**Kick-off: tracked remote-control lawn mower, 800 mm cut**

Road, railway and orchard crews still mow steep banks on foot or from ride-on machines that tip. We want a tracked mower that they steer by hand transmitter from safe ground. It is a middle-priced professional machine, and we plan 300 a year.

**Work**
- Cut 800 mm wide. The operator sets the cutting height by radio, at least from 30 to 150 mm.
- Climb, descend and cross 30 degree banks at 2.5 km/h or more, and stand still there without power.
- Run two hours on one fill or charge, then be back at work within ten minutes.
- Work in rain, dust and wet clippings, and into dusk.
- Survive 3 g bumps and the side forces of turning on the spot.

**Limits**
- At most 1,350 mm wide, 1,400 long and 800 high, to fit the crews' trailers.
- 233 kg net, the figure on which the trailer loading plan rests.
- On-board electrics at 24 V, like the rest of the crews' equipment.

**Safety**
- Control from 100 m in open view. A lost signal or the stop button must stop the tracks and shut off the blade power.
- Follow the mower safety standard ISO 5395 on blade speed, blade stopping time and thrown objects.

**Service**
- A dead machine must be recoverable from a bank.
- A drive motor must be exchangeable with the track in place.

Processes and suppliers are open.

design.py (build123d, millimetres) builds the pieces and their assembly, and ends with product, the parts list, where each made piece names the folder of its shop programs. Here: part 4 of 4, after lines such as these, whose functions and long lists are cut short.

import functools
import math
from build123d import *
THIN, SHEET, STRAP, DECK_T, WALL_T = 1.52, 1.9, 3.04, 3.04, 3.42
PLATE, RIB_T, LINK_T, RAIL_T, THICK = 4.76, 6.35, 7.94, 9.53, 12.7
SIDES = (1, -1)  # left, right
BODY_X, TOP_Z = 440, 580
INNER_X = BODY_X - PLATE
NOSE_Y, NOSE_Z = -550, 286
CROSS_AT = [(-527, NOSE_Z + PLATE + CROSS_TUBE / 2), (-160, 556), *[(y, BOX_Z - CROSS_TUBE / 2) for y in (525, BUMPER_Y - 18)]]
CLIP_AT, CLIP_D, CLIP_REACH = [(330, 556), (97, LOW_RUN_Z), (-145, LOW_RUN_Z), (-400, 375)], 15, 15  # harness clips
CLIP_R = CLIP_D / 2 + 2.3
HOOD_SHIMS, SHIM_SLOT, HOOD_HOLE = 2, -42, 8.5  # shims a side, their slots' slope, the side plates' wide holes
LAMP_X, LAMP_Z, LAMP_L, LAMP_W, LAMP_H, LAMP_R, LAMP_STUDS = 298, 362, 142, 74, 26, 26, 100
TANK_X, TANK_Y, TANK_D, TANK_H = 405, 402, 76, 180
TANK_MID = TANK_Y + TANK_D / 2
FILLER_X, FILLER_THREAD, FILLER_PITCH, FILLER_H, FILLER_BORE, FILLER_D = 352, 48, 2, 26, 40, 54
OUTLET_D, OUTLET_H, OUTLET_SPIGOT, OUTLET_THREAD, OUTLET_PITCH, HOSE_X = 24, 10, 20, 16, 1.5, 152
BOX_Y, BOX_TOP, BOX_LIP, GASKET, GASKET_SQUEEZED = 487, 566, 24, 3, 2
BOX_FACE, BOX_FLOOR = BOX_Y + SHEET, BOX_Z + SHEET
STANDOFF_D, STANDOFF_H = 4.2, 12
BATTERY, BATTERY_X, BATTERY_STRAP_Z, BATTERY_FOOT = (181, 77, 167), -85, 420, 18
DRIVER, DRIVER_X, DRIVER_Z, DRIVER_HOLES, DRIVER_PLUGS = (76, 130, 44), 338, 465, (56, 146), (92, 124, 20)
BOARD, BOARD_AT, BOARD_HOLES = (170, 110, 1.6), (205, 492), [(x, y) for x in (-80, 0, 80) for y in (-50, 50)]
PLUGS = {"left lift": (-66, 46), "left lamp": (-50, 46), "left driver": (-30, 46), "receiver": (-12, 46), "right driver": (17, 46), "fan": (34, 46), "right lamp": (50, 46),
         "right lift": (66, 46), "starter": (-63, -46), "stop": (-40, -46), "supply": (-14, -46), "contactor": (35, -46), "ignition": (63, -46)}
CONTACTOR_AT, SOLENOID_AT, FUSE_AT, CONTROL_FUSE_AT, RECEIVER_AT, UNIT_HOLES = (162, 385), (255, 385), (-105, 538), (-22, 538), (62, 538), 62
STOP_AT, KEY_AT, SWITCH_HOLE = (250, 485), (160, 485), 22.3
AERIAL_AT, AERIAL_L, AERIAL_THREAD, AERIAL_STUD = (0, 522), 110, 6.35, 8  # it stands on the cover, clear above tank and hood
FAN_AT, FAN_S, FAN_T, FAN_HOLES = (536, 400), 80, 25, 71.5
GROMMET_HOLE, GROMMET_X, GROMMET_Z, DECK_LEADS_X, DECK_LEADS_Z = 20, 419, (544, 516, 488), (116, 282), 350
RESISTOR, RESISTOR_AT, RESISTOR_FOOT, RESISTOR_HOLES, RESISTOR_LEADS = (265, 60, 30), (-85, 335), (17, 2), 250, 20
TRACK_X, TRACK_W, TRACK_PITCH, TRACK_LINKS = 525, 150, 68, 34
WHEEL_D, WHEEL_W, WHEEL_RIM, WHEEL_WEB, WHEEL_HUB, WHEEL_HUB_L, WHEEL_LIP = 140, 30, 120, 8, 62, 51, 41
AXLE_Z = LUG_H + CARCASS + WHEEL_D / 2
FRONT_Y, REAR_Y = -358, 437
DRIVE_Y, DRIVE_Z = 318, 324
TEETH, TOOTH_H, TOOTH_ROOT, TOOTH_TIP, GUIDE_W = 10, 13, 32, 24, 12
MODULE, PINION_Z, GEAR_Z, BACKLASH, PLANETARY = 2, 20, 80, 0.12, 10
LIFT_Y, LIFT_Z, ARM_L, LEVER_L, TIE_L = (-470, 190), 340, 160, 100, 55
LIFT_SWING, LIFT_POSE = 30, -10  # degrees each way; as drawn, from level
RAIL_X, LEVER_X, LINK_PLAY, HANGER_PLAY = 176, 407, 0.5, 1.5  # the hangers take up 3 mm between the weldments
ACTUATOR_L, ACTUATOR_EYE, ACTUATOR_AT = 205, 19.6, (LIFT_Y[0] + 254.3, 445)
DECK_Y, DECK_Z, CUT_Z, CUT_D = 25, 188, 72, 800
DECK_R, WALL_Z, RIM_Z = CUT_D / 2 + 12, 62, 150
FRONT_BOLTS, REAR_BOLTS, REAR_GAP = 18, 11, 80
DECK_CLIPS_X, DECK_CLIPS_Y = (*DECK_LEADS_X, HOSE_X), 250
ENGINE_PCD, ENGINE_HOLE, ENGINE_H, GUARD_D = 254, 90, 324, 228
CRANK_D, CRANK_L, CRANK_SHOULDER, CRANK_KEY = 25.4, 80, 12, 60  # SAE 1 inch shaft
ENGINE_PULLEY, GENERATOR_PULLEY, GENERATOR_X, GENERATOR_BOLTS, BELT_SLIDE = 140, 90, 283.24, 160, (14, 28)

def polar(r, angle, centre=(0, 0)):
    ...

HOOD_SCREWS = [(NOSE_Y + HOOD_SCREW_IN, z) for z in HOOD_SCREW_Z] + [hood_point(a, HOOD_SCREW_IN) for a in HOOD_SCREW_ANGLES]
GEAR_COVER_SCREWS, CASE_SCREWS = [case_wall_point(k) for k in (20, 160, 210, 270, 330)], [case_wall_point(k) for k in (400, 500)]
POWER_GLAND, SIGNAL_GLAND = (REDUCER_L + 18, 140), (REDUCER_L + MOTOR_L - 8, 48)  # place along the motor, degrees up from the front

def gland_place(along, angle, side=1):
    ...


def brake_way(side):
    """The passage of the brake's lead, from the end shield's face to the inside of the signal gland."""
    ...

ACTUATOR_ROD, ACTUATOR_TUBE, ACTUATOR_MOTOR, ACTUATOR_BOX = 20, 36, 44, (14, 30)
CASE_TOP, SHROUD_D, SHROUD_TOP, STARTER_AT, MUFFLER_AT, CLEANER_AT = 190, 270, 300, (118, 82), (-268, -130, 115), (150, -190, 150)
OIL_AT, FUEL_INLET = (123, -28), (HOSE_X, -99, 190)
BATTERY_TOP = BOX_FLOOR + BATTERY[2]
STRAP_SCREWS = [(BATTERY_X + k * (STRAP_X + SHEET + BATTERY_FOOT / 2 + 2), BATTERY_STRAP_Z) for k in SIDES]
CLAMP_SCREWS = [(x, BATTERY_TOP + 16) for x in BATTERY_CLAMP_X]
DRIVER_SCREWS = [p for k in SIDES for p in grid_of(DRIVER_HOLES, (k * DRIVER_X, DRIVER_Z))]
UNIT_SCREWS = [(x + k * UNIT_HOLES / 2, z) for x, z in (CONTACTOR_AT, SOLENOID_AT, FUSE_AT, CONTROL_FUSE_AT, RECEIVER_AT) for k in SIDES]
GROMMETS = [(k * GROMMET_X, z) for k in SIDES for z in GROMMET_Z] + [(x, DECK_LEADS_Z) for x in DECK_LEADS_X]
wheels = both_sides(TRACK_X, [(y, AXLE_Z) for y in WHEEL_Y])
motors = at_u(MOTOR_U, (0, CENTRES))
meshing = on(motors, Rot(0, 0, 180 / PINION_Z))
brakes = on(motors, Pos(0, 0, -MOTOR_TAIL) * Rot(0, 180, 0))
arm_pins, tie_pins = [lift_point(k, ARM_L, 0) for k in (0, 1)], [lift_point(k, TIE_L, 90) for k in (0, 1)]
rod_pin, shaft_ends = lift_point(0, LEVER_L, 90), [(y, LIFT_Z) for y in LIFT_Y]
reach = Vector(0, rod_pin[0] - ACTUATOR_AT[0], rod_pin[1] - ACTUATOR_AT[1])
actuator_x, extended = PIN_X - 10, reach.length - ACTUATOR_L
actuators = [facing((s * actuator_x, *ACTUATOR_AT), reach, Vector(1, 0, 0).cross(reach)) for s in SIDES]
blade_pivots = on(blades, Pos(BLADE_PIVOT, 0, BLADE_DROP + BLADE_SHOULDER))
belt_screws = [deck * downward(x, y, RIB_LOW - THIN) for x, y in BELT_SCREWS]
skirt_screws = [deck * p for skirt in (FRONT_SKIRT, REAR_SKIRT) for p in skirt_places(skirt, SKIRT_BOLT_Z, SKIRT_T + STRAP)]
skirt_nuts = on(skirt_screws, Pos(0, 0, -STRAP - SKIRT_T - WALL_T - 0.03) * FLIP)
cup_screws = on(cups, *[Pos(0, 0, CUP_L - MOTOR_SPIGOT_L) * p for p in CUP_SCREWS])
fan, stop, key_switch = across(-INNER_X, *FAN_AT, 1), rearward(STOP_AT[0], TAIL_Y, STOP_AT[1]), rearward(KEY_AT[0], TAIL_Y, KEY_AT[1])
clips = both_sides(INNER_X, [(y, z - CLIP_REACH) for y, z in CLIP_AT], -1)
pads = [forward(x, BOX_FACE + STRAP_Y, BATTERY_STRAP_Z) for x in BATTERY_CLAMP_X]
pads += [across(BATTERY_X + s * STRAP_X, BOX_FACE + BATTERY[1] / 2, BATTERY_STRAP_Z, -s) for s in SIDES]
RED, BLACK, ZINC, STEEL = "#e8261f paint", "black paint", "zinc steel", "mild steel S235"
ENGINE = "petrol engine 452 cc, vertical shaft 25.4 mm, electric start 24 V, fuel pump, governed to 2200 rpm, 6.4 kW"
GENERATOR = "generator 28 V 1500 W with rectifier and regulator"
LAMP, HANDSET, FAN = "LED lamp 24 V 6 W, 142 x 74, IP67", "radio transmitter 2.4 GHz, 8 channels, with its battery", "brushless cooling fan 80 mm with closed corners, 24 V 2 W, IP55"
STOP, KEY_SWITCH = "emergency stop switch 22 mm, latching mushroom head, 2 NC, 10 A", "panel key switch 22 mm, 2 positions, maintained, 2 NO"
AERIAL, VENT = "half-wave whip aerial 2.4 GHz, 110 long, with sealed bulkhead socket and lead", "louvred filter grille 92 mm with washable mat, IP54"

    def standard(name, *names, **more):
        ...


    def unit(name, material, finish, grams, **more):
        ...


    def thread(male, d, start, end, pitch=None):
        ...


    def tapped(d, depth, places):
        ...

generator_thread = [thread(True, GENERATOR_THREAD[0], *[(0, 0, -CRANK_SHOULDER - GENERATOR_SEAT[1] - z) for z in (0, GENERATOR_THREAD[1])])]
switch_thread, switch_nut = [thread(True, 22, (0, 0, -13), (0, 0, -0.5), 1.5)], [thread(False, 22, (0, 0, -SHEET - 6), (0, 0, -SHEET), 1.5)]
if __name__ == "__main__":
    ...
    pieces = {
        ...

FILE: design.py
        "Crankshaft": unit(ENGINE, "steel", "blackened steel", 9500, threads=[thread(False, 11.11, (0, 0, -CRANK_L), (0, 0, 30 - CRANK_L), 1.27)]),
        "Generator case": unit(GENERATOR, "aluminium", "aluminium", 3000),
        "Generator rotor": unit(GENERATOR, "steel", "bright steel", 1800, threads=generator_thread),
        "Belt": unit("V-belt A, 13 x 8, inside length 900", "rubber", "black rubber", 98, flexible=True),
        "Grommet": unit("membrane grommet IP67, hole 20, for cables to 15 mm and 2 mm sheet", "rubber", "black rubber", 2, flexible=True),
        "Lip gasket": unit("self-adhesive closed-cell EPDM foam tape 20 x 3", "foam", "black foam", 7, flexible=True),
        "Edge gasket": unit("self-adhesive closed-cell EPDM foam tape 3/16 inch x 3", "foam", "black foam", 0.6, flexible=True),
        "Air louvre": unit(VENT, "ABS", "black plastic", 32), "Air filter": unit(VENT, "foam", "dark grey foam", 1),
        "Cable clip": unit("cable clip 15 mm, steel with rubber lining, for M4", "zinc steel", "black rubber", 8.3),
        "Fan frame": unit(FAN, "pbt, glass-filled", "black plastic", 58), "Fan rotor": unit(FAN, "pbt, glass-filled", "dark grey plastic", 30),
        "Battery": unit("sealed lead-acid battery 12 V 20 Ah, 181 x 77 x 167", "ABS and lead", "dark grey plastic", 5800),
        "Battery pad": unit("self-adhesive EPDM foam pad 60 x 26 x 5", "foam", "black foam", 1.1, flexible=True),
        "Motor driver": unit("brushless motor driver 24 V, 45 A, 100 A peak, Hall inputs, ready contact, braking chopper 20 A set to 29 V", "aluminium", "aluminium", 520),
        "Braking resistor": unit("aluminium-housed braking resistor 2 ohm 400 W, 265 x 60 x 30, IP65, with silicone leads", "aluminium and ceramic", "aluminium", 750),
        "Main contactor": unit("DC contactor 24 V 200 A", "steel and bakelite", "black plastic", 330),
        "Starter solenoid": unit("starter solenoid 24 V 150 A", "steel and bakelite", "brass", 260),
        "Main fuse": unit("bolt-down fuse 100 A 32 V in its holder", "PA6", "black plastic", 45),
        "Control fuse": unit("bolt-down fuse 20 A 32 V in its holder", "PA6", "black plastic", 45),
        "Aerial": unit(AERIAL, "brass and TPU", "black plastic", 18, threads=[thread(True, AERIAL_THREAD, (0, 0, -AERIAL_STUD), (0, 0, -0.5), 0.7)]),
        "Aerial nut": unit(AERIAL, "brass", "brass", 0.5, threads=[thread(False, AERIAL_THREAD, (0, 0, 0), (0, 0, 2), 0.7)]),
        "Receiver": unit("radio receiver 2.4 GHz, 8 channels, 5 V, with failsafe", "ABS", "black plastic", 18),
        "Stop button body": unit(STOP, "pa6", "yellow plastic", 14, threads=switch_thread), "Stop button head": unit(STOP, "pa6", "red plastic", 14),
        "Stop button contacts": unit(STOP, "pa6", "grey plastic", 28), "Stop button nut": unit(STOP, "pa6", "grey plastic", 4, threads=switch_nut),
        "Key switch body": unit(KEY_SWITCH, "pa6", "black plastic", 12, threads=switch_thread), "Key switch key": unit(KEY_SWITCH, "zinc alloy", "chrome", 24),
        "Key switch contacts": unit(KEY_SWITCH, "pa6", "grey plastic", 28), "Key switch nut": unit(KEY_SWITCH, "pa6", "grey plastic", 4, threads=switch_nut),
        **standard("ISO7380 M6x12", "Tank screw", "Belt cover screw", finish=ZINC), **standard("ISO7380 M6x16", "Pivot screw", finish=ZINC), **standard("ISO7380 M5x8", "Resistor screw", finish=ZINC),
        **standard("ISO7380 M4x8", "Brake cover screw", "Louvre screw", "Deck screw"), **standard("ISO7380 M5x10", "Cover screw"), **standard("ISO7380 M4x6", "Clip screw", "Wall screw"),
        **standard("ISO4762 M6x25", "Gear cover screw"), **standard("ISO4017 M8x80", "Belt screw"), **standard("ISO4017 M10x70", "Tension screw"),
        **standard("ISO4017 M12x100", "Roller bolt"), **standard("ISO4017 M12x140", "Idler bolt"), **standard("ISO2338 8x20", "Carrier dowel"), **standard("ISO4032 M8", "Belt nut"),
        **standard("ISO4762 M6x60", "Case screw"), **standard("ISO4762 M6x16", "Motor screw"), **standard("ISO4762 M5x50", "Brake screw"),
        **standard("ISO4762 M4x30", "Fan screw"), **standard("ISO4762 M3x8", "Board screw"), **standard("ISO2338 6x16", "Case dowel"),
        **standard("ISO7040 M5", "Lamp nut"), **standard("ISO7040 M6", "Skirt nut"), **standard("ISO7040 M12", "Blade nut", "Axle nut"), **standard("ISO4032 M10", "Tension nut"),
        **standard("CLINCH M4", "Wall nut", "Deck nut"), **standard("CLINCH M5", "Cover nut"), **standard("CLINCH M6", "Pivot nut", "Tank nut", "Rib nut"), **standard("STANDOFF M3x12", "Standoff"),
    }
    pieces["Filler neck"]["threads"] = [thread(True, FILLER_THREAD, (0, 0, FILLER_H), (0, 0, 12), FILLER_PITCH)]
    pieces["Outlet boss"]["threads"] = [thread(False, OUTLET_THREAD, (0, 0, OUTLET_H), (0, 0, -THIN), OUTLET_PITCH)]
    pieces["Tension lug"]["threads"] = tapped(10, THICK, [Pos(0, 0, THICK / 2)])

    # ------------------------------------------------------------ bodies, joints and joins
    def c(name, *numbers):
        return [f"{name}-{n}" for n in numbers]

    def first(count, name):
        return c(name, *range(1, count + 1))

    def share(n, count, name):
        """The n-th set of count copies."""
        return c(name, *range((n - 1) * count + 1, n * count + 1))

    def one(n, *names):
        return [f"{name}-{n}" for name in names]

    def hinge(name, on_body, at, axis=(1, 0, 0), **more):
        return {"name": name, "type": "hinge", "on": on_body, "moves": name, "at": list(at), "axis": list(axis), **more}

    HANDS = [(1, 1, "left", "Left"), (2, -1, "right", "Right")]
    WHEEL_NAMES = ("front idler", "front roller", "rear roller", "rear idler")
    side_plates = one(1, "Left side plate", "Right side plate")
    meshes = first(6, "Slot mesh") + first(2, "Eye mesh") + one(1, "Middle mesh", "Front mesh")
    engine_parts = one(1, "Engine block", "Valve cover", "Engine shroud", "Fan guard ring", "Fan guard grille", "Starter motor", "Muffler", "Air cleaner", "Oil filler cap")
    transmitter = one(1, "Transmitter case", "Transmitter display", "Transmitter plate") + [x for part in ("gimbal", "stick", "keys", "knob", "switches") for x in first(2, "Transmitter " + part)]
    wall_nuts = first(len(STRAP_SCREWS + CLAMP_SCREWS + DRIVER_SCREWS + UNIT_SCREWS), "Wall nut")
    lift_range = [-LIFT_SWING - LIFT_POSE, LIFT_SWING - LIFT_POSE]
    stroke = [math.dist(polar(LEVER_L, 90 + a, shaft_ends[0]), ACTUATOR_AT) - reach.length for a in (-LIFT_SWING, LIFT_SWING)]

    bodies = {
        "frame": side_plates,
        "front shaft": ["Cross shaft-1", *c("Lift arm", 1, 2), *first(2, "Front lever"), *first(2, "Lever boss"), *c("Shaft bush", 1, 2), *c("Arm bush", 1, 2), *c("Tie rod pin", 1, 3), *c("Actuator pin", 1, 3)],
        "rear shaft": ["Cross shaft-2", *c("Lift arm", 3, 4), *first(2, "Rear lever"), *c("Shaft bush", 3, 4), *c("Arm bush", 3, 4), *c("Tie rod pin", 2, 4)],
        "deck": [*one(1, "Deck top", "Front rim", "Rear rim", "Front skirt", "Front strap", "Rear skirt", "Rear strap", "Generator case", "Belt"), *first(2, "Deck wall"), *first(2, "Deck rail"),
                 *engine_parts, *first(len(skirt_screws), "Skirt screw"), *first(len(skirt_nuts), "Skirt nut"), *first(4, "Engine bolt"), *first(2, "Generator bolt"), *first(4, "Hanger pin"),
                 *c("Cable clip", 9, 10, 11), *first(3, "Deck screw"), *first(3, "Deck nut"), *first(2, "Deck rib"),
                 *one(1, "Nut plate", "Belt screw", "Belt nut", "Belt cover"), *first(len(belt_screws), "Belt cover screw"), *first(len(belt_screws), "Rib nut")],
        "cutter": [*one(1, "Crankshaft", "Crankshaft key", "Engine pulley", "Blade hub", "Blade carrier", "Crankshaft bolt"), *first(2, "Carrier screw"), *first(2, "Carrier dowel"),
                   *first(2, "Blade screw"), *first(2, "Blade nut")],
        "first blade": one(1, "Blade", "Blade shim"), "second blade": one(2, "Blade", "Blade shim"),
        "generator": one(1, "Generator rotor", "Generator key", "Generator pulley", "Generator nut"),
        "fan": ["Fan rotor-1"], "stop button": ["Stop button head-1"], "key": ["Key switch key-1"],
    }
    joints = [
        hinge("front shaft", "frame", (0, *shaft_ends[0]), range=lift_range),
        hinge("rear shaft", "frame", (0, *shaft_ends[1]), range=lift_range),
        hinge("deck", "front shaft", (0, *arm_pins[0]), range=[-a for a in reversed(lift_range)]),
        hinge("cutter", "deck", (0, DECK_Y, DECK_Z), (0, 0, -1)),
        *[hinge(name, "cutter", pivot.position, (0, 0, 1), holds_by="load") for name, pivot in zip(("first blade", "second blade"), blade_pivots)],
        hinge("generator", "deck", (GENERATOR_X, DECK_Y, DECK_Z), (0, 0, -1)),
        hinge("fan", "frame", fan.position),
        hinge("key", "frame", key_switch.position, (0, 1, 0), range=[-90, 0], holds_by=["Key switch key-1", "Key switch body-1"]),
        {"name": "stop button", "type": "slide", "on": "frame", "moves": "stop button", "at": list(stop.position), "axis": [0, -1, 0], "range": [0, 5],
         "holds_by": ["Stop button head-1", "Stop button body-1"]},
    ]
    loops = [{"between": ["rear shaft", "deck"], "at": [0, *arm_pins[1]], "axis": [1, 0, 0]}]
    couples = [{"follows": "generator", "drive": "cutter", "between": ["Generator pulley-1", "Engine pulley-1"], "belt": "Belt-1"}]
    # The engine is governed; it starts and stops by the starter and ignition relays.
    drives = [{"joint": "cutter", "by": ["Engine block-1", "Crankshaft-1"], "rated": 28, "peak": 30, "speed": 2200 * 6}]
    joins = [
        # MIG welds, and tack welds on the mesh
        *[[plate, part, "weld"] for plate in side_plates for part in first(len(CROSS_AT), "Cross tube") + ["Box tray-1"]],
        *[[f"Tension lug-{n}", f"Track beam-{2 - n % 2}", "weld"] for n in range(1, 9)],
        *[[part, "Hood-1", "weld"] for part in first(2, "Hood rib") + meshes],
        *[[wall, end, "weld"] for wall in one(1, "Tank front", "Tank back") for end in first(2, "Tank end")],
        ["Tank front-1", "Tank back-1", "weld"], ["Filler neck-1", "Tank front-1", "weld"], *[[boss, "Tank back-1", "weld"] for boss in first(2, "Outlet boss")],
        *[[part, "Deck top-1", "weld"] for part in one(1, "Front rim", "Rear rim") + first(2, "Deck wall") + first(2, "Deck rail") + first(2, "Deck rib")],
        *[[wall, part, "weld"] for wall in first(2, "Deck wall") for part in one(1, "Front rim", "Rear rim")],
        *[[part, f"Cross shaft-{n}", "weld"] for n, lever in ((1, "Front lever"), (2, "Rear lever")) for part in share(n, 2, "Lift arm") + first(2, lever)],
        *[one(n, "Lever boss", "Front lever") + ["weld"] for n in (1, 2)],
        *[[part, f"Cross shaft-{n}", "press"] for n in (1, 2) for part in share(n, 2, "Shaft bush")],
        *[one(n, "Arm bush", "Lift arm") + ["press"] for n in range(1, 5)],
        *[[part, "Box tray-1", "press"] for part in wall_nuts + first(8, "Cover nut") + first(6, "Standoff")],
        *[[part, "Deck top-1", "press"] for part in first(3, "Deck nut")], *[[pad, "Battery strap-1", "glue"] for pad in first(len(pads), "Battery pad")],
        *[[part, "Box tray-1", "snap"] for part in first(len(GROMMETS), "Grommet")],
        *[[nut, f"Deck rib-{n}", "press"] for n in (1, 2) for nut in share(n, 4, "Rib nut")], *[[pin, "Blade hub-1", "press"] for pin in first(2, "Carrier dowel")],
        *[[strip, "Box tray-1", "glue"] for strip in first(2, "Lip gasket")], *[[strip, plate, "glue"] for strip, plate in zip(first(2, "Edge gasket"), side_plates)],
        *[one(n, *pair) + ["snap"] for n in (1, 2) for pair in (("Housing circlip", "Axle housing"), ("Pinion circlip", "Reducer output"))],
        ["Transmitter case-1", "Tank front-1", "rests"],
    ]
    for n, s, hand, Hand in HANDS:
        bodies |= {
            f"{hand} sprocket": one(n, "Output shaft", "Gear key", "Hub key", "Gear wheel", "Bearing sleeve", "Hub spacer", "Sprocket hub", "End washer", "Hub bolt", "Sprocket")
            + share(n, 2, "Shaft bearing inner") + share(n, 2, "Guide ring") + share(n, 4, "Sprocket bolt"),
            f"{hand} pinion": one(n, "Reducer output", "Pinion key", "Pinion", "Pinion circlip"),
            f"{hand} motor": one(n, "Motor rotor", "Brake key", "Brake rotor"),
            f"{hand} tie rod": [f"Tie rod-{n}", *share(n, 2, "Tie rod bush")],
            f"{hand} actuator": one(n, "Actuator housing", "Actuator motor"),
            f"{hand} lift": [f"Actuator rod-{n}"],
        }
        joints += [
            hinge(f"{hand} sprocket", "frame", (s * TRACK_X, DRIVE_Y, DRIVE_Z)),
            hinge(f"{hand} pinion", "frame", motors[n - 1].position),
            hinge(f"{hand} motor", "frame", brakes[n - 1].position),
            hinge(f"{hand} tie rod", "front shaft", (s * (LEVER_X - 5), *tie_pins[0]), range=[-a for a in reversed(lift_range)]),
            hinge(f"{hand} actuator", "frame", actuators[n - 1].position, range=[-5, 5]),
            {"name": f"{hand} lift", "type": "slide", "on": f"{hand} actuator", "moves": f"{hand} lift", "at": list(actuators[n - 1].position), "axis": list(reach.normalized()), "range": stroke},
        ]
        loops += [{"between": [f"{hand} tie rod", "rear shaft"], "at": [s * (LEVER_X - 5), *tie_pins[1]], "axis": [1, 0, 0]},
                  {"between": [f"{hand} lift", "front shaft"], "at": [s * actuator_x, *rod_pin], "axis": [1, 0, 0]}]
        couples += [{"follows": f"{hand} pinion", "drive": f"{hand} sprocket", "ratio": -GEAR_Z / PINION_Z, "between": one(n, "Pinion", "Gear wheel")},
                    {"follows": f"{hand} motor", "drive": f"{hand} pinion", "ratio": PLANETARY, "between": one(n, "Motor rotor", "Reducer output"), "unit": True}]
        # 2.55 N m (6 at the driver's peak current) x 40 x 0.9; 75 rpm moves the track at 3.06 km/h. A slope of 30 degrees takes 83 N m at 274 kg, and the brake holds 320.
        # The lift has no brake: its screw locks itself. The front shaft keeps the two actuators in step: the one that leads takes more of the load, and slows.
        drives += [{"joint": f"{hand} sprocket", "by": [f"Motor stator-{n}", f"Motor rotor-{n}"], "rated": 92, "peak": 216, "speed": 450, "brake": True},
                   {"joint": f"{hand} lift", "by": one(n, "Actuator housing", "Actuator rod"), "rated": 3000, "peak": 3000, "speed": 6, "brake": True}]
        joins += [*[[part, side_plates[n - 1], "weld"] for part in [f"{Hand} chin knee-1", *one(n, "Track beam", "Actuator post", "Sill", "Short sill", "Heel knee"), *share(n, 2, "Gusset")]],
                  [f"Sill-{n}", f"Gusset-{2 * n - 1}", "weld"], *[[f"Short sill-{n}", gusset, "weld"] for gusset in share(n, 2, "Gusset")],
                  [f"{Hand} chin knee-1", "Cross tube-1", "weld"], [f"Heel knee-{n}", "Cross tube-3", "weld"],
                  *[[ring, f"Sprocket-{n}", "weld"] for ring in share(n, 2, "Guide ring")],
                  *[[ring, f"Output shaft-{n}", "press"] for ring in share(n, 2, "Shaft bearing inner")], one(n, "Shaft seal", "Axle housing") + ["press"],
                  *[[nut, side_plates[n - 1], "press"] for nut in share(n, 6, "Pivot nut") + share(n, 2, "Tank nut")],
                  *[[pin, f"Gear case-{n}", "press"] for pin in share(n, 2, "Case dowel")],
                  *[[part, f"Tie rod-{n}", "press"] for part in share(n, 2, "Tie rod bush")]]
        for k, name in enumerate(WHEEL_NAMES):
            w = 4 * (n - 1) + k + 1
            bodies[f"{hand} {name}"] = one(w, "Track wheel") + share(w, 2, "Wheel bearing outer")
            joints.append(hinge(f"{hand} {name}", "frame", wheels[w - 1].position))
            couples.append({"follows": f"{hand} {name}", "drive": f"{hand} sprocket", "between": [f"Track wheel-{w}", f"Sprocket-{n}"], "belt": f"Track-{n}"})
            joins += [[ring, f"Track wheel-{w}", "press"] for ring in share(w, 2, "Wheel bearing outer")]

    # ------------------------------------------------------------ order of assembly
    ABOVE, BELOW, FRONT, REAR, LEFT, RIGHT = (0, 0, 1), (0, 0, -1), (0, -1, 0), (0, 1, 0), (1, 0, 0), (-1, 0, 0)

    def put(copies, way=None, travel=40):
        step = {"put": [copies] if isinstance(copies, str) else copies}
        return step | {"from": list(way), "travel": travel} if way else step

    def along(copies, places, travel=20):
        """Each copy comes in along its own axis."""
        return [put(copy, place.z_axis.direction, travel) for copy, place in zip(copies, places)]

    def group(name, steps, way, travel):
        return [{"group": name, "steps": steps}, put("@" + name, way, travel)]

    def by_side(name, count, inward=False, travel=40):
        return [put(share(n, count, name), (-s if inward else s, 0, 0), travel) for n, s, *_ in HANDS]

    def bearing(name, k, way, travel):
        return put(one(k, name + " bearing outer", name + " bearing inner"), way, travel)

    def nutted(n, inward, way):
        return group(f"side plate {n}", [put(side_plates[n - 1]), put(share(n, 6, "Pivot nut"), inward, 10), put(share(n, 2, "Tank nut"), BELOW, 10)], way, 40)

    # Clinch nuts are pressed in before welding, and each weldment is coated before anything is screwed to it. Screws with neither lock nut nor patch go in with threadlocker.
    order = [
        *nutted(1, RIGHT, None), put(first(len(CROSS_AT), "Cross tube"), RIGHT),
        *group("box tray", [put("Box tray-1"), put(wall_nuts + first(6, "Standoff"), FRONT, 20), put(share(1, 4, "Cover nut"), BELOW, 10), put(share(2, 4, "Cover nut"), FRONT, 10)], RIGHT, 900),
        *nutted(2, LEFT, RIGHT),
        put(first(2, "Track beam"), BELOW), *by_side("Short sill", 1), *by_side("Gusset", 2), *by_side("Sill", 1), *by_side("Actuator post", 1, True),
        put(one(1, "Left chin knee", "Right chin knee") + first(2, "Heel knee"), BELOW),
        put(c("Tension lug", 1, 2, 5, 6), LEFT), put(c("Tension lug", 3, 4, 7, 8), RIGHT),
        put(first(len(GROMMETS), "Grommet"), REAR, 10), *along(first(len(clips), "Cable clip"), clips), *along(first(len(clips), "Clip screw"), clips),
        *by_side("Braking resistor", 1, True), *by_side("Resistor screw", 2, True),
    ]
    for w in range(1, 9):
        out, back = (LEFT, RIGHT) if w < 5 else (RIGHT, LEFT)
        middle, outer = share(w, 2, "Axle spacer")
        order += group(f"wheel {w}", [put(f"Track wheel-{w}"), bearing("Wheel", 2 * w - 1, back, 25), put(f"Wheel axle-{w}", back, 60), put(middle, out, 45),
                                      bearing("Wheel", 2 * w, out, 30), put(outer, out, 20)], BELOW, 120)
    order += [put(c("Tension block", 1, 2, 5, 6), LEFT, 25), put(c("Tension block", 3, 4, 7, 8), RIGHT, 25), *by_side("Roller bolt", 2, travel=105), *by_side("Idler bolt", 2, travel=145),
              put(c("Axle nut", 1, 2, 5, 6), RIGHT, 30), put(c("Axle nut", 3, 4, 7, 8), LEFT, 30)]
    for n, way in ((1, REAR), (2, FRONT)):
        order += [put(share(n, 4, "Tension nut"), way, 15), put(share(n, 4, "Tension screw"), way, 75)]
    for n, lever in ((1, "Front lever"), (2, "Rear lever")):
        def from_both_ends(parts, travel):
            return [put(parts[0], LEFT, travel), put(parts[1], RIGHT, travel)]

        steps = [put(f"Cross shaft-{n}"), *from_both_ends(share(n, 2, "Lift arm"), 280), *from_both_ends(first(2, lever), 40), *(by_side("Lever boss", 1, True, 25) if n == 1 else []),
                 *from_both_ends(share(n, 2, "Shaft bush"), 25), *from_both_ends(share(n, 2, "Arm bush"), 10)]
        order += group(f"cross shaft {n}", steps, ABOVE if n == 1 else BELOW, 300)
    order += by_side("Pivot pin", 2) + by_side("Pivot screw", 6)
    for n, s, hand, Hand in HANDS:
        out, back, radial = (s, 0, 0), (-s, 0, 0), (0, s, 0)
        order += [
            *group(f"{hand} tie rod", [put(f"Tie rod-{n}"), put(share(n, 2, "Tie rod bush"), out, 10)], back, 30), put(share(n, 2, "Tie rod pin"), back),
            put(one(n, "Actuator housing", "Actuator motor", "Actuator rod"), back), put(share(n, 2, "Actuator pin"), back, 60),
            put(f"Axle housing-{n}", out),
            *group(f"{hand} gear case", [put(f"Gear case-{n}"), put(share(n, 2, "Case dowel"), back, 15)], back, 30), put(share(n, 4, "Housing bolt"), out),
            *group(f"{hand} output shaft", [put(f"Output shaft-{n}"), put(f"Gear key-{n}", radial, 10), put(f"Gear wheel-{n}", out, 140)], back, 150),
            bearing("Shaft", 2 * n - 1, out, 115), put(f"Bearing sleeve-{n}", out, 100), bearing("Shaft", 2 * n, out, 70), put(f"Housing circlip-{n}", out, 50), put(f"Hub spacer-{n}", out, 50),
            put(f"Shaft seal-{n}", out, 45),
            *group(f"{hand} motor", [
                put([f"{Hand} motor housing-1", *one(n, "Motor shield", "Motor stator", "Motor rotor", "Reducer housing", "Reducer output")]), put(f"Gear cover-{n}", out, 50), put(share(n, 4, "Motor screw"), out),
                put(f"Pinion key-{n}", meshing[n - 1].x_axis.direction, 10), put(f"Pinion-{n}", out, 30), put(f"Pinion circlip-{n}", out, 10), put(f"Brake key-{n}", radial, 10),
                put(one(n, "Brake body", "Brake plate", "Brake rotor"), back), put(share(n, 3, "Brake screw"), back, 55), put(f"Brake cover-{n}", back, 65),
                *along(share(n, 3, "Brake cover screw"), cup_screws[3 * n - 3:])], back, 40),
            *[put(screw, back, 60) for screw in share(n, len(GEAR_COVER_SCREWS), "Gear cover screw")], put(share(n, len(CASE_SCREWS), "Case screw"), out, 65),
            put(f"Hub key-{n}", radial, 10), put(f"Sprocket hub-{n}", out, 50), put(f"End washer-{n}", out), put(f"Hub bolt-{n}", out),
            *group(f"{hand} sprocket", [put(f"Sprocket-{n}"), put(f"Guide ring-{2 * n - 1}", back), put(f"Guide ring-{2 * n}", out)], out, 40), put(share(n, 4, "Sprocket bolt"), out), {"put": [f"Track-{n}"], "in_place": "wound"},
        ]
    order += [
        {"group": "deck", "steps": [
            put("Deck top-1"), put(first(3, "Deck nut"), BELOW, 10), put(first(2, "Deck wall"), BELOW), put(one(1, "Front rim", "Rear rim"), BELOW), put(first(2, "Deck rail"), ABOVE),
            *[step for n in (1, 2) for step in group(f"deck rib {n}", [put(f"Deck rib-{n}"), put(share(n, 4, "Rib nut"), ABOVE, 10)], BELOW, 40)],
            *group("belt screw", [put("Belt screw-1"), put("Belt nut-1", LEFT, 60)], RIGHT, 50),
            put(c("Cable clip", 9, 10, 11), ABOVE), put(first(3, "Deck screw"), ABOVE),
            put("Front skirt-1", FRONT), put("Front strap-1", FRONT), put("Rear skirt-1", REAR), put("Rear strap-1", REAR),
            *along(first(len(skirt_screws), "Skirt screw"), skirt_screws, 25), *along(first(len(skirt_nuts), "Skirt nut"), skirt_nuts, 45),
            put(engine_parts + ["Crankshaft-1"], ABOVE, 150), put(first(4, "Engine bolt"), BELOW), put(one(1, "Generator case", "Generator rotor"), ABOVE, 50),
            put("Nut plate-1", BELOW, 50), put(first(2, "Generator bolt"), ABOVE),
            put("Crankshaft key-1", LEFT, 10), put("Engine pulley-1", BELOW, 80), put("Generator key-1", LEFT, 10), put("Generator pulley-1", BELOW), put("Generator nut-1", BELOW, 20),
            {"put": ["Belt-1"], "in_place": "wound"}, put("Belt cover-1", BELOW, 90), put(first(len(belt_screws), "Belt cover screw"), BELOW),
            *group("rotor", [put("Blade hub-1"), put(first(2, "Carrier dowel"), BELOW), put("Blade carrier-1", BELOW), put(first(2, "Carrier screw"), BELOW),
                             put(first(2, "Blade shim"), BELOW), put(first(2, "Blade"), BELOW), put(first(2, "Blade screw"), BELOW), put(first(2, "Blade nut"), ABOVE)], BELOW, 100),
            put("Crankshaft bolt-1", BELOW, 60)]},
        {"put": ["@deck"], "path": [[0, 0, -100], [6, 0, 0], [0, 0, -500]]},  # the rain cap is eased past the tie rod
        *by_side("Hanger pin", 2, True, 30),
        put(one(1, "Fan frame", "Fan rotor"), LEFT), put(first(4, "Fan screw"), LEFT), put(first(2, "Motor driver"), REAR, 110),
        *[put(one(n, "Air louvre", "Air filter"), (s, 0, 0)) for n, s, *_ in HANDS], *by_side("Louvre screw", 4),
        put(one(1, "Main contactor", "Starter solenoid", "Main fuse", "Control fuse", "Receiver", "Control board"), REAR, 110),
        put(first(len(wall_nuts), "Wall screw")[4:] + first(6, "Board screw"), REAR, 110),
        *[{"put": [battery], "path": [[0, 0, BOX_LIP], [0, 110, 0]]} for battery in first(2, "Battery")],
        *group("battery strap", [put("Battery strap-1"), *along(first(len(pads), "Battery pad"), pads)], REAR, 110), put(first(2, "Battery clamp"), REAR, 110), put(first(4, "Wall screw"), REAR, 110),
        put("Lip gasket-1", ABOVE), put("Lip gasket-2", REAR), put(first(2, "Edge gasket"), REAR),
        *group("box cover", [put("Box cover-1"), put("Aerial-1", ABOVE), put("Aerial nut-1", BELOW), *[step for name, part in (("Stop button", "head"), ("Key switch", "key")) for step in (
            put(one(1, name + " body", f"{name} {part}"), REAR), put(name + " nut-1", FRONT), put(name + " contacts-1", FRONT))]], REAR, 110),
        put(share(1, 4, "Cover screw"), ABOVE), put(share(2, 4, "Cover screw"), REAR),
        *group("tank", [put("Tank front-1"), put("Filler neck-1", ABOVE), put("Tank back-1", REAR), put(first(2, "Outlet boss"), BELOW), *by_side("Tank end", 1),
                        put("Fuel cock-1", BELOW), put("Tank breather-1", BELOW, 200)], ABOVE, 260),
        put(first(4, "Tank screw"), ABOVE), put("Filler cap-1", ABOVE),
        *group("hood", [put("Hood-1"), *by_side("Hood rib", 1), put(meshes, BELOW), *[put(one(n, "Lamp body", "Lamp reflector", "Lamp lens"), FRONT) for n in (1, 2)], put(first(4, "Lamp nut"), REAR)], FRONT, 450),
        *[put(share(k + 1, 2, "Hood shim"), (0, *polar(1, 180 + SHIM_SLOT))) for k in range(HOOD_SHIMS)], *by_side("Hood screw", len(HOOD_SCREWS)), put(transmitter, ABOVE),
    ]

    # ------------------------------------------------------------ electrics and fuel
    # 24 V, 100 A: two batteries in series -> main fuse -> main contactor -> both motor drivers (10 mm2), 33 A each and 78 A for seconds.
    # 24 V, 90 A for seconds: main fuse -> starter solenoid -> starter motor, with its own return (10 mm2).
    # 28 V, 54 A: generator -> main fuse and battery minus (10 mm2).
    # 29 V, 14.5 A each: both drivers' choppers -> their braking resistors (2.5 mm2), 840 W together. Down 36 degrees the motors feed back 750 W more than the machine uses.
    # 24 V, 12 A: main fuse -> control fuse -> key switch, both contacts side by side -> control board (2.5 mm2). 5 V, 1 A from the board: its processor and the receiver.
    # The board's fuses: lift 10 A, stop circuit 5 A, starter 3 A, each brake 2 A, and 2 A for lamps, fan and ready loop.
    # The receiver's aerial stands upright on the steel box. The fan draws air through the right filter and drives it out through the left.
    # Each track motor: three phases in the black conduit; Hall sensors and brake (1.04 A) in the orange lead, which ends at its driver.
    # Each driver: speed, direction, enable, its ready contact and the brake's supply in an eight-core cable from the board.
    # Lift actuators (3 A each, with their own limit switches): reversing relays K1 and K2. Starter solenoid: K3. Lamps: K6. Fan: on with the key.
    # Ignition: K4 earths the magneto when it drops. Contactor: K5. Loss of radio drops both.
    # Brakes: K7, which lifts them once the motors have torque and sets them at neutral. Its coil is fed through both drivers' ready contacts, so a tripped driver sets both brakes.
    # Stop button: one contact feeds the coils of K1 to K5, the other lies behind K5 and feeds contactor and brakes; either stops the tracks and sets the brakes.
    PLUS, MINUS, GREY, ORANGE = "red rubber", "black rubber", "dark grey rubber", "#e0703c rubber"

    def way_points(body, d, corners):
        """Straight runs between the corners, which are rounded to 3.2 d."""
        points = [Vector(p) for p in corners]
        ways = [(b - a).normalized() for a, b in zip(points, points[1:])]
        stops = [(points[0], ways[0])]
        for p, a, b in zip(points[1:], ways, ways[1:]):
            leg = 3.2 * d * math.tan(math.radians(a.get_angle(b)) / 2)
            stops += [(p - a * leg, a), (p + b * leg, b)]
        return [[body, list(p), list(way)] for p, way in stops + [(points[-1], ways[-1])]]

    def lead(d, finish, *corners, on_deck=(), body="frame"):
        return {"d": d, "finish": finish, "through": way_points(body, d, corners) + (way_points("deck", d, on_deck) if on_deck else [])}

    def plug(name, y=BOX_FACE + STANDOFF_H + 8):
        return BOARD_AT[0] - PLUGS[name][0], y, BOARD_AT[1] + PLUGS[name][1]

    def from_plug(name, y):
        return plug(name), plug(name, y)

    def stud(unit_at, k, y=BOX_FACE + 57, dx=0, dz=0):
        return unit_at[0] + 14 * k + dx, y, unit_at[1] + dz

    def over_deck(x, dx=0, dz=0):
        """From behind a clip on the deck, forward through it."""
        return x + dx, DECK_CLIPS_Y + 10, DECK_Z + CLIP_R + dz

    def bight(x, dx=0, dz=0):
        """On the deck, well behind its clip: this much of the lead lifts off as the deck goes down."""
        return x + dx, DECK_CLIPS_Y + 150, DECK_Z + CLIP_R + dz

    def out_of_box(x, dx=0, dz=0, y=BOX_Y - 12):
        return x + dx, y, DECK_LEADS_Z + dz

    pole_y, pole_z, poles = BOX_FACE + BATTERY[1] / 2 + 20, BATTERY_TOP + 4, [BATTERY_X + k for k in (15 - BATTERY[0], -15, 15, BATTERY[0] - 15)]
    fuse_y, fuse_z, fuse_in, fuse_out = BOX_FACE + 25, FUSE_AT[1], FUSE_AT[0] - 17.5, FUSE_AT[0] + 17.5
    plugs_y, inner_plugs, outer_plugs = BOX_FACE + 39, DRIVER_X - DRIVER_PLUGS[0] / 2, DRIVER_X + DRIVER_PLUGS[0] / 2
    starter_x, generator_x = DECK_LEADS_X
    starter_y, studs_y, floor_z = DECK_Y + STARTER_AT[1] + 38, BOX_FACE + 57, DECK_Z + CLIP_R - 1.3
    terminals_y, terminals_z, socket_z = DECK_Y + 32, DECK_Z + 161, BOX_TOP - AERIAL_STUD + 2
    cables = [
        lead(7, MINUS, (poles[1] + 6, pole_y, pole_z), (poles[2] - 6, pole_y, pole_z)),
        lead(7, PLUS, (poles[0], pole_y, pole_z + 4), (poles[0], pole_y, fuse_z), (-200, fuse_y + 20, fuse_z), (-160, fuse_y, fuse_z), (fuse_in, fuse_y, fuse_z)),
        lead(7, PLUS, (fuse_out, fuse_y + 2, fuse_z), (-72, fuse_y + 2, fuse_z), (-46, 535, 530), (118, 535, 530), (118, 535, 440), (118, studs_y, 410), (118, studs_y, CONTACTOR_AT[1]), stud(CONTACTOR_AT, -1, dx=-3)),
        lead(7, PLUS, stud(CONTACTOR_AT, -1, BOX_FACE + 62), stud(CONTACTOR_AT, -1, 575), stud(SOLENOID_AT, -1, 575), stud(SOLENOID_AT, -1, BOX_FACE + 62)),
        lead(7, PLUS, stud(CONTACTOR_AT, 1, dz=3), (176, studs_y, 415), (225, studs_y, 415), (265, plugs_y, 415), (inner_plugs, plugs_y, 415)),
        lead(7, PLUS, stud(CONTACTOR_AT, 1, BOX_FACE + 62), stud(CONTACTOR_AT, 1, 576), (130, 576, 420), (130, 576, 480), (130, 540, 554), (-200, 540, 554), (-262, plugs_y, 523), (-inner_plugs, plugs_y, 523)),
        lead(7, MINUS, (poles[3] + 6, pole_y, pole_z), (112, pole_y, pole_z), (112, pole_y, 425), (215, pole_y, 425), (260, plugs_y, 425), (inner_plugs, plugs_y, 425)),
        lead(7, MINUS, (poles[3] - 4, pole_y, pole_z + 4), (40, pole_y, 514), (-150, pole_y, 514), (-200, plugs_y, 514), (-inner_plugs, plugs_y, 514)),
        # Starter, ignition and generator: each hangs in a loop between the box and its clip on the deck
        lead(7, PLUS, stud(SOLENOID_AT, 1, dz=-3), (269, studs_y, DECK_LEADS_Z - 1.3), out_of_box(starter_x, 3.5, -1.3, studs_y), out_of_box(starter_x, 3.5, -1.3),
             on_deck=[bight(starter_x, 3.5, -1.3), (starter_x + 3.5, starter_y, floor_z), (starter_x + 3.5, starter_y, DECK_Z + 131)]),

        lead(7, MINUS, (poles[3] + 6, pole_y, pole_z), out_of_box(starter_x, -3.5, pole_z - DECK_LEADS_Z, pole_y), out_of_box(starter_x, -3.5, -1.3, pole_y), out_of_box(starter_x, -3.5, -1.3),
             on_deck=[bight(starter_x, -3.5, -1.3), over_deck(starter_x, -3.5, -1.3), (starter_x - 6.5, starter_y, floor_z), (starter_x - 8.5, starter_y, DECK_Z + 140), (STARTER_AT[0] - 3, starter_y, DECK_Z + 162)]),
        lead(4, GREY, *from_plug("ignition", 526), out_of_box(starter_x, 0, 60, 526), out_of_box(starter_x, 0, 4.5, 526), out_of_box(starter_x, 0, 4.5),
             on_deck=[bight(starter_x, 0, 4.5), (starter_x, 215, floor_z + 5.8), (0, 190, floor_z + 5.8), (0, 170, DECK_Z + 90), (0, DECK_Y + 113, DECK_Z + 100)]),
        *[lead(7, finish, *start, out_of_box(generator_x, dx, 0, 560), out_of_box(generator_x, dx),
               on_deck=[bight(generator_x, dx), (generator_x + dx, 140, DECK_Z + CLIP_R), (generator_x + dx, 100, terminals_z), (generator_x + dx, terminals_y, terminals_z)])
          for finish, dx, start in ((PLUS, 3.5, [stud(CONTACTOR_AT, -1, dz=-3), (148, studs_y, DECK_LEADS_Z), (190, 560, DECK_LEADS_Z)]),
                                    (MINUS, -3.5, [(poles[3] + 5, pole_y + 3, pole_z), (122, 556, pole_z), (122, 556, DECK_LEADS_Z - 7), (230, 560, DECK_LEADS_Z - 7)]))],
        lead(11, MINUS, (0, TANK_MID - 34, TOP_Z - TANK_H - OUTLET_H - 17), (0, TANK_MID - 38, TOP_Z - TANK_H - OUTLET_H - 17),
             on_deck=[(30, 345, DECK_Z + 42), (120, 345, DECK_Z + 32), (HOSE_X, 300, DECK_Z + CLIP_R), (HOSE_X, -10, DECK_Z + CLIP_R), (HOSE_X, -30, DECK_Z + FUEL_INLET[2]), (HOSE_X, DECK_Y + FUEL_INLET[1], DECK_Z + FUEL_INLET[2])]),  # NBR fuel hose
        # The board's supply, switches, coils, receiver and fan. The leads to the cover lie in loops, so that it comes 250 mm away.
        lead(4, PLUS, (fuse_out, fuse_y - 2.5, fuse_z), (CONTROL_FUSE_AT[0] - 17.5, fuse_y - 2.5, fuse_z)),
        lead(4, PLUS, (CONTROL_FUSE_AT[0] + 15, fuse_y + 5, fuse_z), (CONTROL_FUSE_AT[0] + 15, 549, fuse_z), (-120, 549, fuse_z), (-120, 570, 520), (100, 570, 524),
             (KEY_AT[0] - 5, 552, 524), (KEY_AT[0] - 5, 552, KEY_AT[1] + 19)),
        lead(4, PLUS, *from_plug("supply", 540), (280, 558, 436), (410, 558, 436), (410, 566, 405), (300, 566, 405), (270, 566, 428), (KEY_AT[0] - 5, 556, 428), (KEY_AT[0] - 5, 556, KEY_AT[1] - 19)),
        lead(4, MINUS, *from_plug("supply", 530), (120, 530, 446), (120, 530, pole_z), (poles[3] + 5, pole_y - 3, pole_z)),
        lead(5, GREY, *from_plug("stop", 530), (330, 560, 476), (415, 566, 476), (415, 572, 440), (STOP_AT[0] + 5, 560, 440), (STOP_AT[0] + 5, 560, STOP_AT[1] - 19)),
        *[lead(3, finish, *from_plug(name, 556), stud(at, 0, 556, dx, 13 * k), stud(at, 0, BOX_FACE + 56, dx, 13 * k))
          for name, at in (("contactor", CONTACTOR_AT), ("starter", SOLENOID_AT)) for finish, k, dx in ((PLUS, 1, 0), (MINUS, -1, 2))],
        lead(3, GREY, *from_plug("receiver", 528), (RECEIVER_AT[0] - 10, 528, RECEIVER_AT[1]), (RECEIVER_AT[0] - 10, BOX_FACE + 23, RECEIVER_AT[1])),
        lead(2, MINUS, (RECEIVER_AT[0] + 15, BOX_FACE + 15, RECEIVER_AT[1]), (RECEIVER_AT[0] + 15, AERIAL_AT[1], RECEIVER_AT[1]), (55, AERIAL_AT[1], socket_z - 14),
             (-150, AERIAL_AT[1], socket_z - 14), (-150, AERIAL_AT[1], socket_z), (AERIAL_AT[0] - AERIAL_THREAD / 2, AERIAL_AT[1], socket_z)),
        lead(3, GREY, *from_plug("fan", 541), (FAN_T - INNER_X - 12, 541, plug("fan")[2]), (FAN_T - INNER_X - 12, 541, FAN_AT[1] + FAN_S / 2)),
    ]
    for n, s, hand, Hand in HANDS:
        signal, power = (motors[n - 1] * gland_place(*gland, s) for gland in (SIGNAL_GLAND, POWER_GLAND))
        signal_end, signal_out, power_end = (signal * Pos(0, 0, 14)).position, (signal * Pos(0, 0, 36)).position, (power * Pos(26, 0, 13)).position
        (harness_z, signal_z, power_z), way = GROMMET_Z, motors[n - 1] * brake_way(s)
        x, clip_x, gland = s * GROMMET_X, s * (INNER_X - CLIP_R), actuators[n - 1] * Pos(-ACTUATOR_MOTOR, 0, ACTUATOR_BOX[0] - 10)
        (rear, middle, front, nose), lamp_y = CLIP_AT, NOSE_Y + 27
        rise_y = front[0] - 35

        def to_clips(dx, dz):
            """Out of the box, through the side plate's rear clip and down to the middle one; dx is outward."""
            slope = [(rear[0] - 30, rear[1]), (middle[0] + 30, middle[1])]
            return [(x + s * dx, 440, harness_z + dz), (clip_x + s * dx, rear[0] + 30, rear[1] + dz), *[(clip_x + s * dx, y - dz / 2, z + dz) for y, z in slope]]

        def along_side(name, dz, dx=1.5):
            return [*from_plug(f"{hand} {name}", 530), (s * 300, 530, harness_z + dz), (x + s * dx, 530, harness_z + dz), *to_clips(dx, dz)]

        def to_resistor(k, dx=-4.2):
            """The upper (1) or lower (-1) lead, from the driver's outer plugs."""
            dz, rise_x, drop_y, inner_x = 2.1 * k, s * (outer_plugs - 4), middle[0] - 30, clip_x + s * dx
            return [(rise_x - s * dz, plugs_y - 4, DRIVER_Z + DRIVER_PLUGS[1] / 2), (rise_x - s * dz, plugs_y - 4, harness_z + dz), (x + s * dx, plugs_y - 4, harness_z + dz), *to_clips(dx, dz),
                    (inner_x, drop_y - dz, middle[1] + dz), *[(inner_x, y, RESISTOR_AT[1] + k * RESISTOR_LEADS / 2) for y in (drop_y - dz, RESISTOR_AT[0] + RESISTOR[0] / 2 - RESISTOR_FOOT[0])]]

        cables += [
            lead(8, ORANGE, signal_end, signal_out, (s * 305, 268, signal_z + 2), (s * 355, 310, signal_z + 12), (x, 385, signal_z), (x, plugs_y, signal_z), (s * outer_plugs, plugs_y, signal_z)),
            lead(11, MINUS, power_end, (x, power_end.Y, power_end.Z), (x, 440, power_z), (x, plugs_y, power_z), (s * outer_plugs, plugs_y, power_z)),
            lead(3, GREY, *[(way * Pos(x, 0, z)).position for x, z in ((-11.5, -17.5), (0, -4), (0, 20))]),  # the brake's lead joins the orange one inside the motor
            lead(6, GREY, *from_plug(f"{hand} driver", 548), (s * (DRIVER_X + 41), 548, plug("fan")[2]), (s * (DRIVER_X + 41), 554, 490), (s * (DRIVER_X + 41), 554, 460),
                 (s * (DRIVER_X + 41), BOX_FACE + DRIVER[2], 460)),
            *[lead(4, GREY, *to_resistor(k)) for k in SIDES],
            lead(6, MINUS, *along_side("lift", 3), (clip_x, rise_y, front[1] + 3), (clip_x - s * 12, rise_y, front[1] + 33)),  # a free bow up to the gland lets the actuator swing
            lead(5, MINUS, *along_side("lamp", -3), (clip_x, ACTUATOR_AT[0], front[1] - 3), (clip_x, nose[0] + 100, nose[1]), (clip_x, lamp_y, nose[1]),
                 (s * LAMP_X, lamp_y, LAMP_Z), (s * LAMP_X, NOSE_Y + 8, LAMP_Z)),  # it keeps 30 mm off the braking resistor
        ]
        cables[-2]["through"].append([f"{hand} actuator", list(gland.position), list(gland.z_axis.direction)])

    product = {
        "name": "Tracked remote-control lawn mower, 800 mm cut",
        "yearly": 300,
        "pieces": pieces, "bodies": bodies, "joins": joins, "joints": joints, "loops": loops, "couples": couples, "drives": drives, "cables": cables, "order": order,
        "rolls": {"along": [0, -1, 0], "wheels": []},
        "tools": [{"on": "Blade carrier-1", "at": [0, DECK_Y, CUT_Z], "payload_kg": 0}],
        "show": [
            {"light": True, "move": {"left lift": stroke[1], "right lift": stroke[1]}, "seconds": 1.2},
            {"move": {"left lift": stroke[0] + 10, "right lift": stroke[0] + 10, "cutter": 720}, "seconds": 1.3},
            {"move": {"cutter": 2880, "left sprocket": 540, "right sprocket": 540, "roll": 1.5 * TEETH * TRACK_PITCH}, "seconds": 2.3, "steady": True},
            {"move": {"cutter": 3960, "left sprocket": 810, "right sprocket": 270}, "seconds": 1.2, "steady": True},
        ],
        "spec": {
            "grams": 233000, "size": [2 * TRACK_X + TRACK_W, None, None], "volts": 24,
            "mates": [["Deck top-1", f"PCD {ENGINE_PCD}"], ["Filler neck-1", f"M{FILLER_THREAD}x{FILLER_PITCH}"], ["Outlet boss-1", f"M{OUTLET_THREAD}x{OUTLET_PITCH}"]],
            # The actuators lift 10 kg of caked clippings on top of the deck's own 78 kg
            "work": [{"drive": f"{hand} lift", "by": "motor", "out": "front shaft", "travel": 2 * LIFT_SWING, "newtons": 100 * ARM_L, "rated": 3000} for hand in ("left", "right")],
            # Peak torques, the deck's weight over a bump at 3 g, a quarter of the machine's weight at 3 g on an end wheel, a skid turn's side force there, and a boot
            "loads": [*[{"joint": f"{hand} sprocket", "newton_metres": 216} for hand in ("left", "right")], {"joint": "cutter", "newton_metres": 30},
                      {"on": "Deck top-1", "newtons": 2400, "way": list(BELOW), "at": [0, DECK_Y, DECK_Z]},
                      {"on": "Track wheel-1", "newtons": 1800, "way": list(ABOVE), "at": [TRACK_X, FRONT_Y, AXLE_Z - WHEEL_D / 2]},
                      {"on": "Track wheel-1", "newtons": 800, "way": list(LEFT), "at": [TRACK_X, FRONT_Y, AXLE_Z - WHEEL_D / 2]},
                      {"on": "Rear rim-1", "newtons": 300, "way": list(FRONT), "at": [0, DECK_Y + CUT_D / 2 + REAR_GAP, RIM_Z + 1]}],
        },
    }
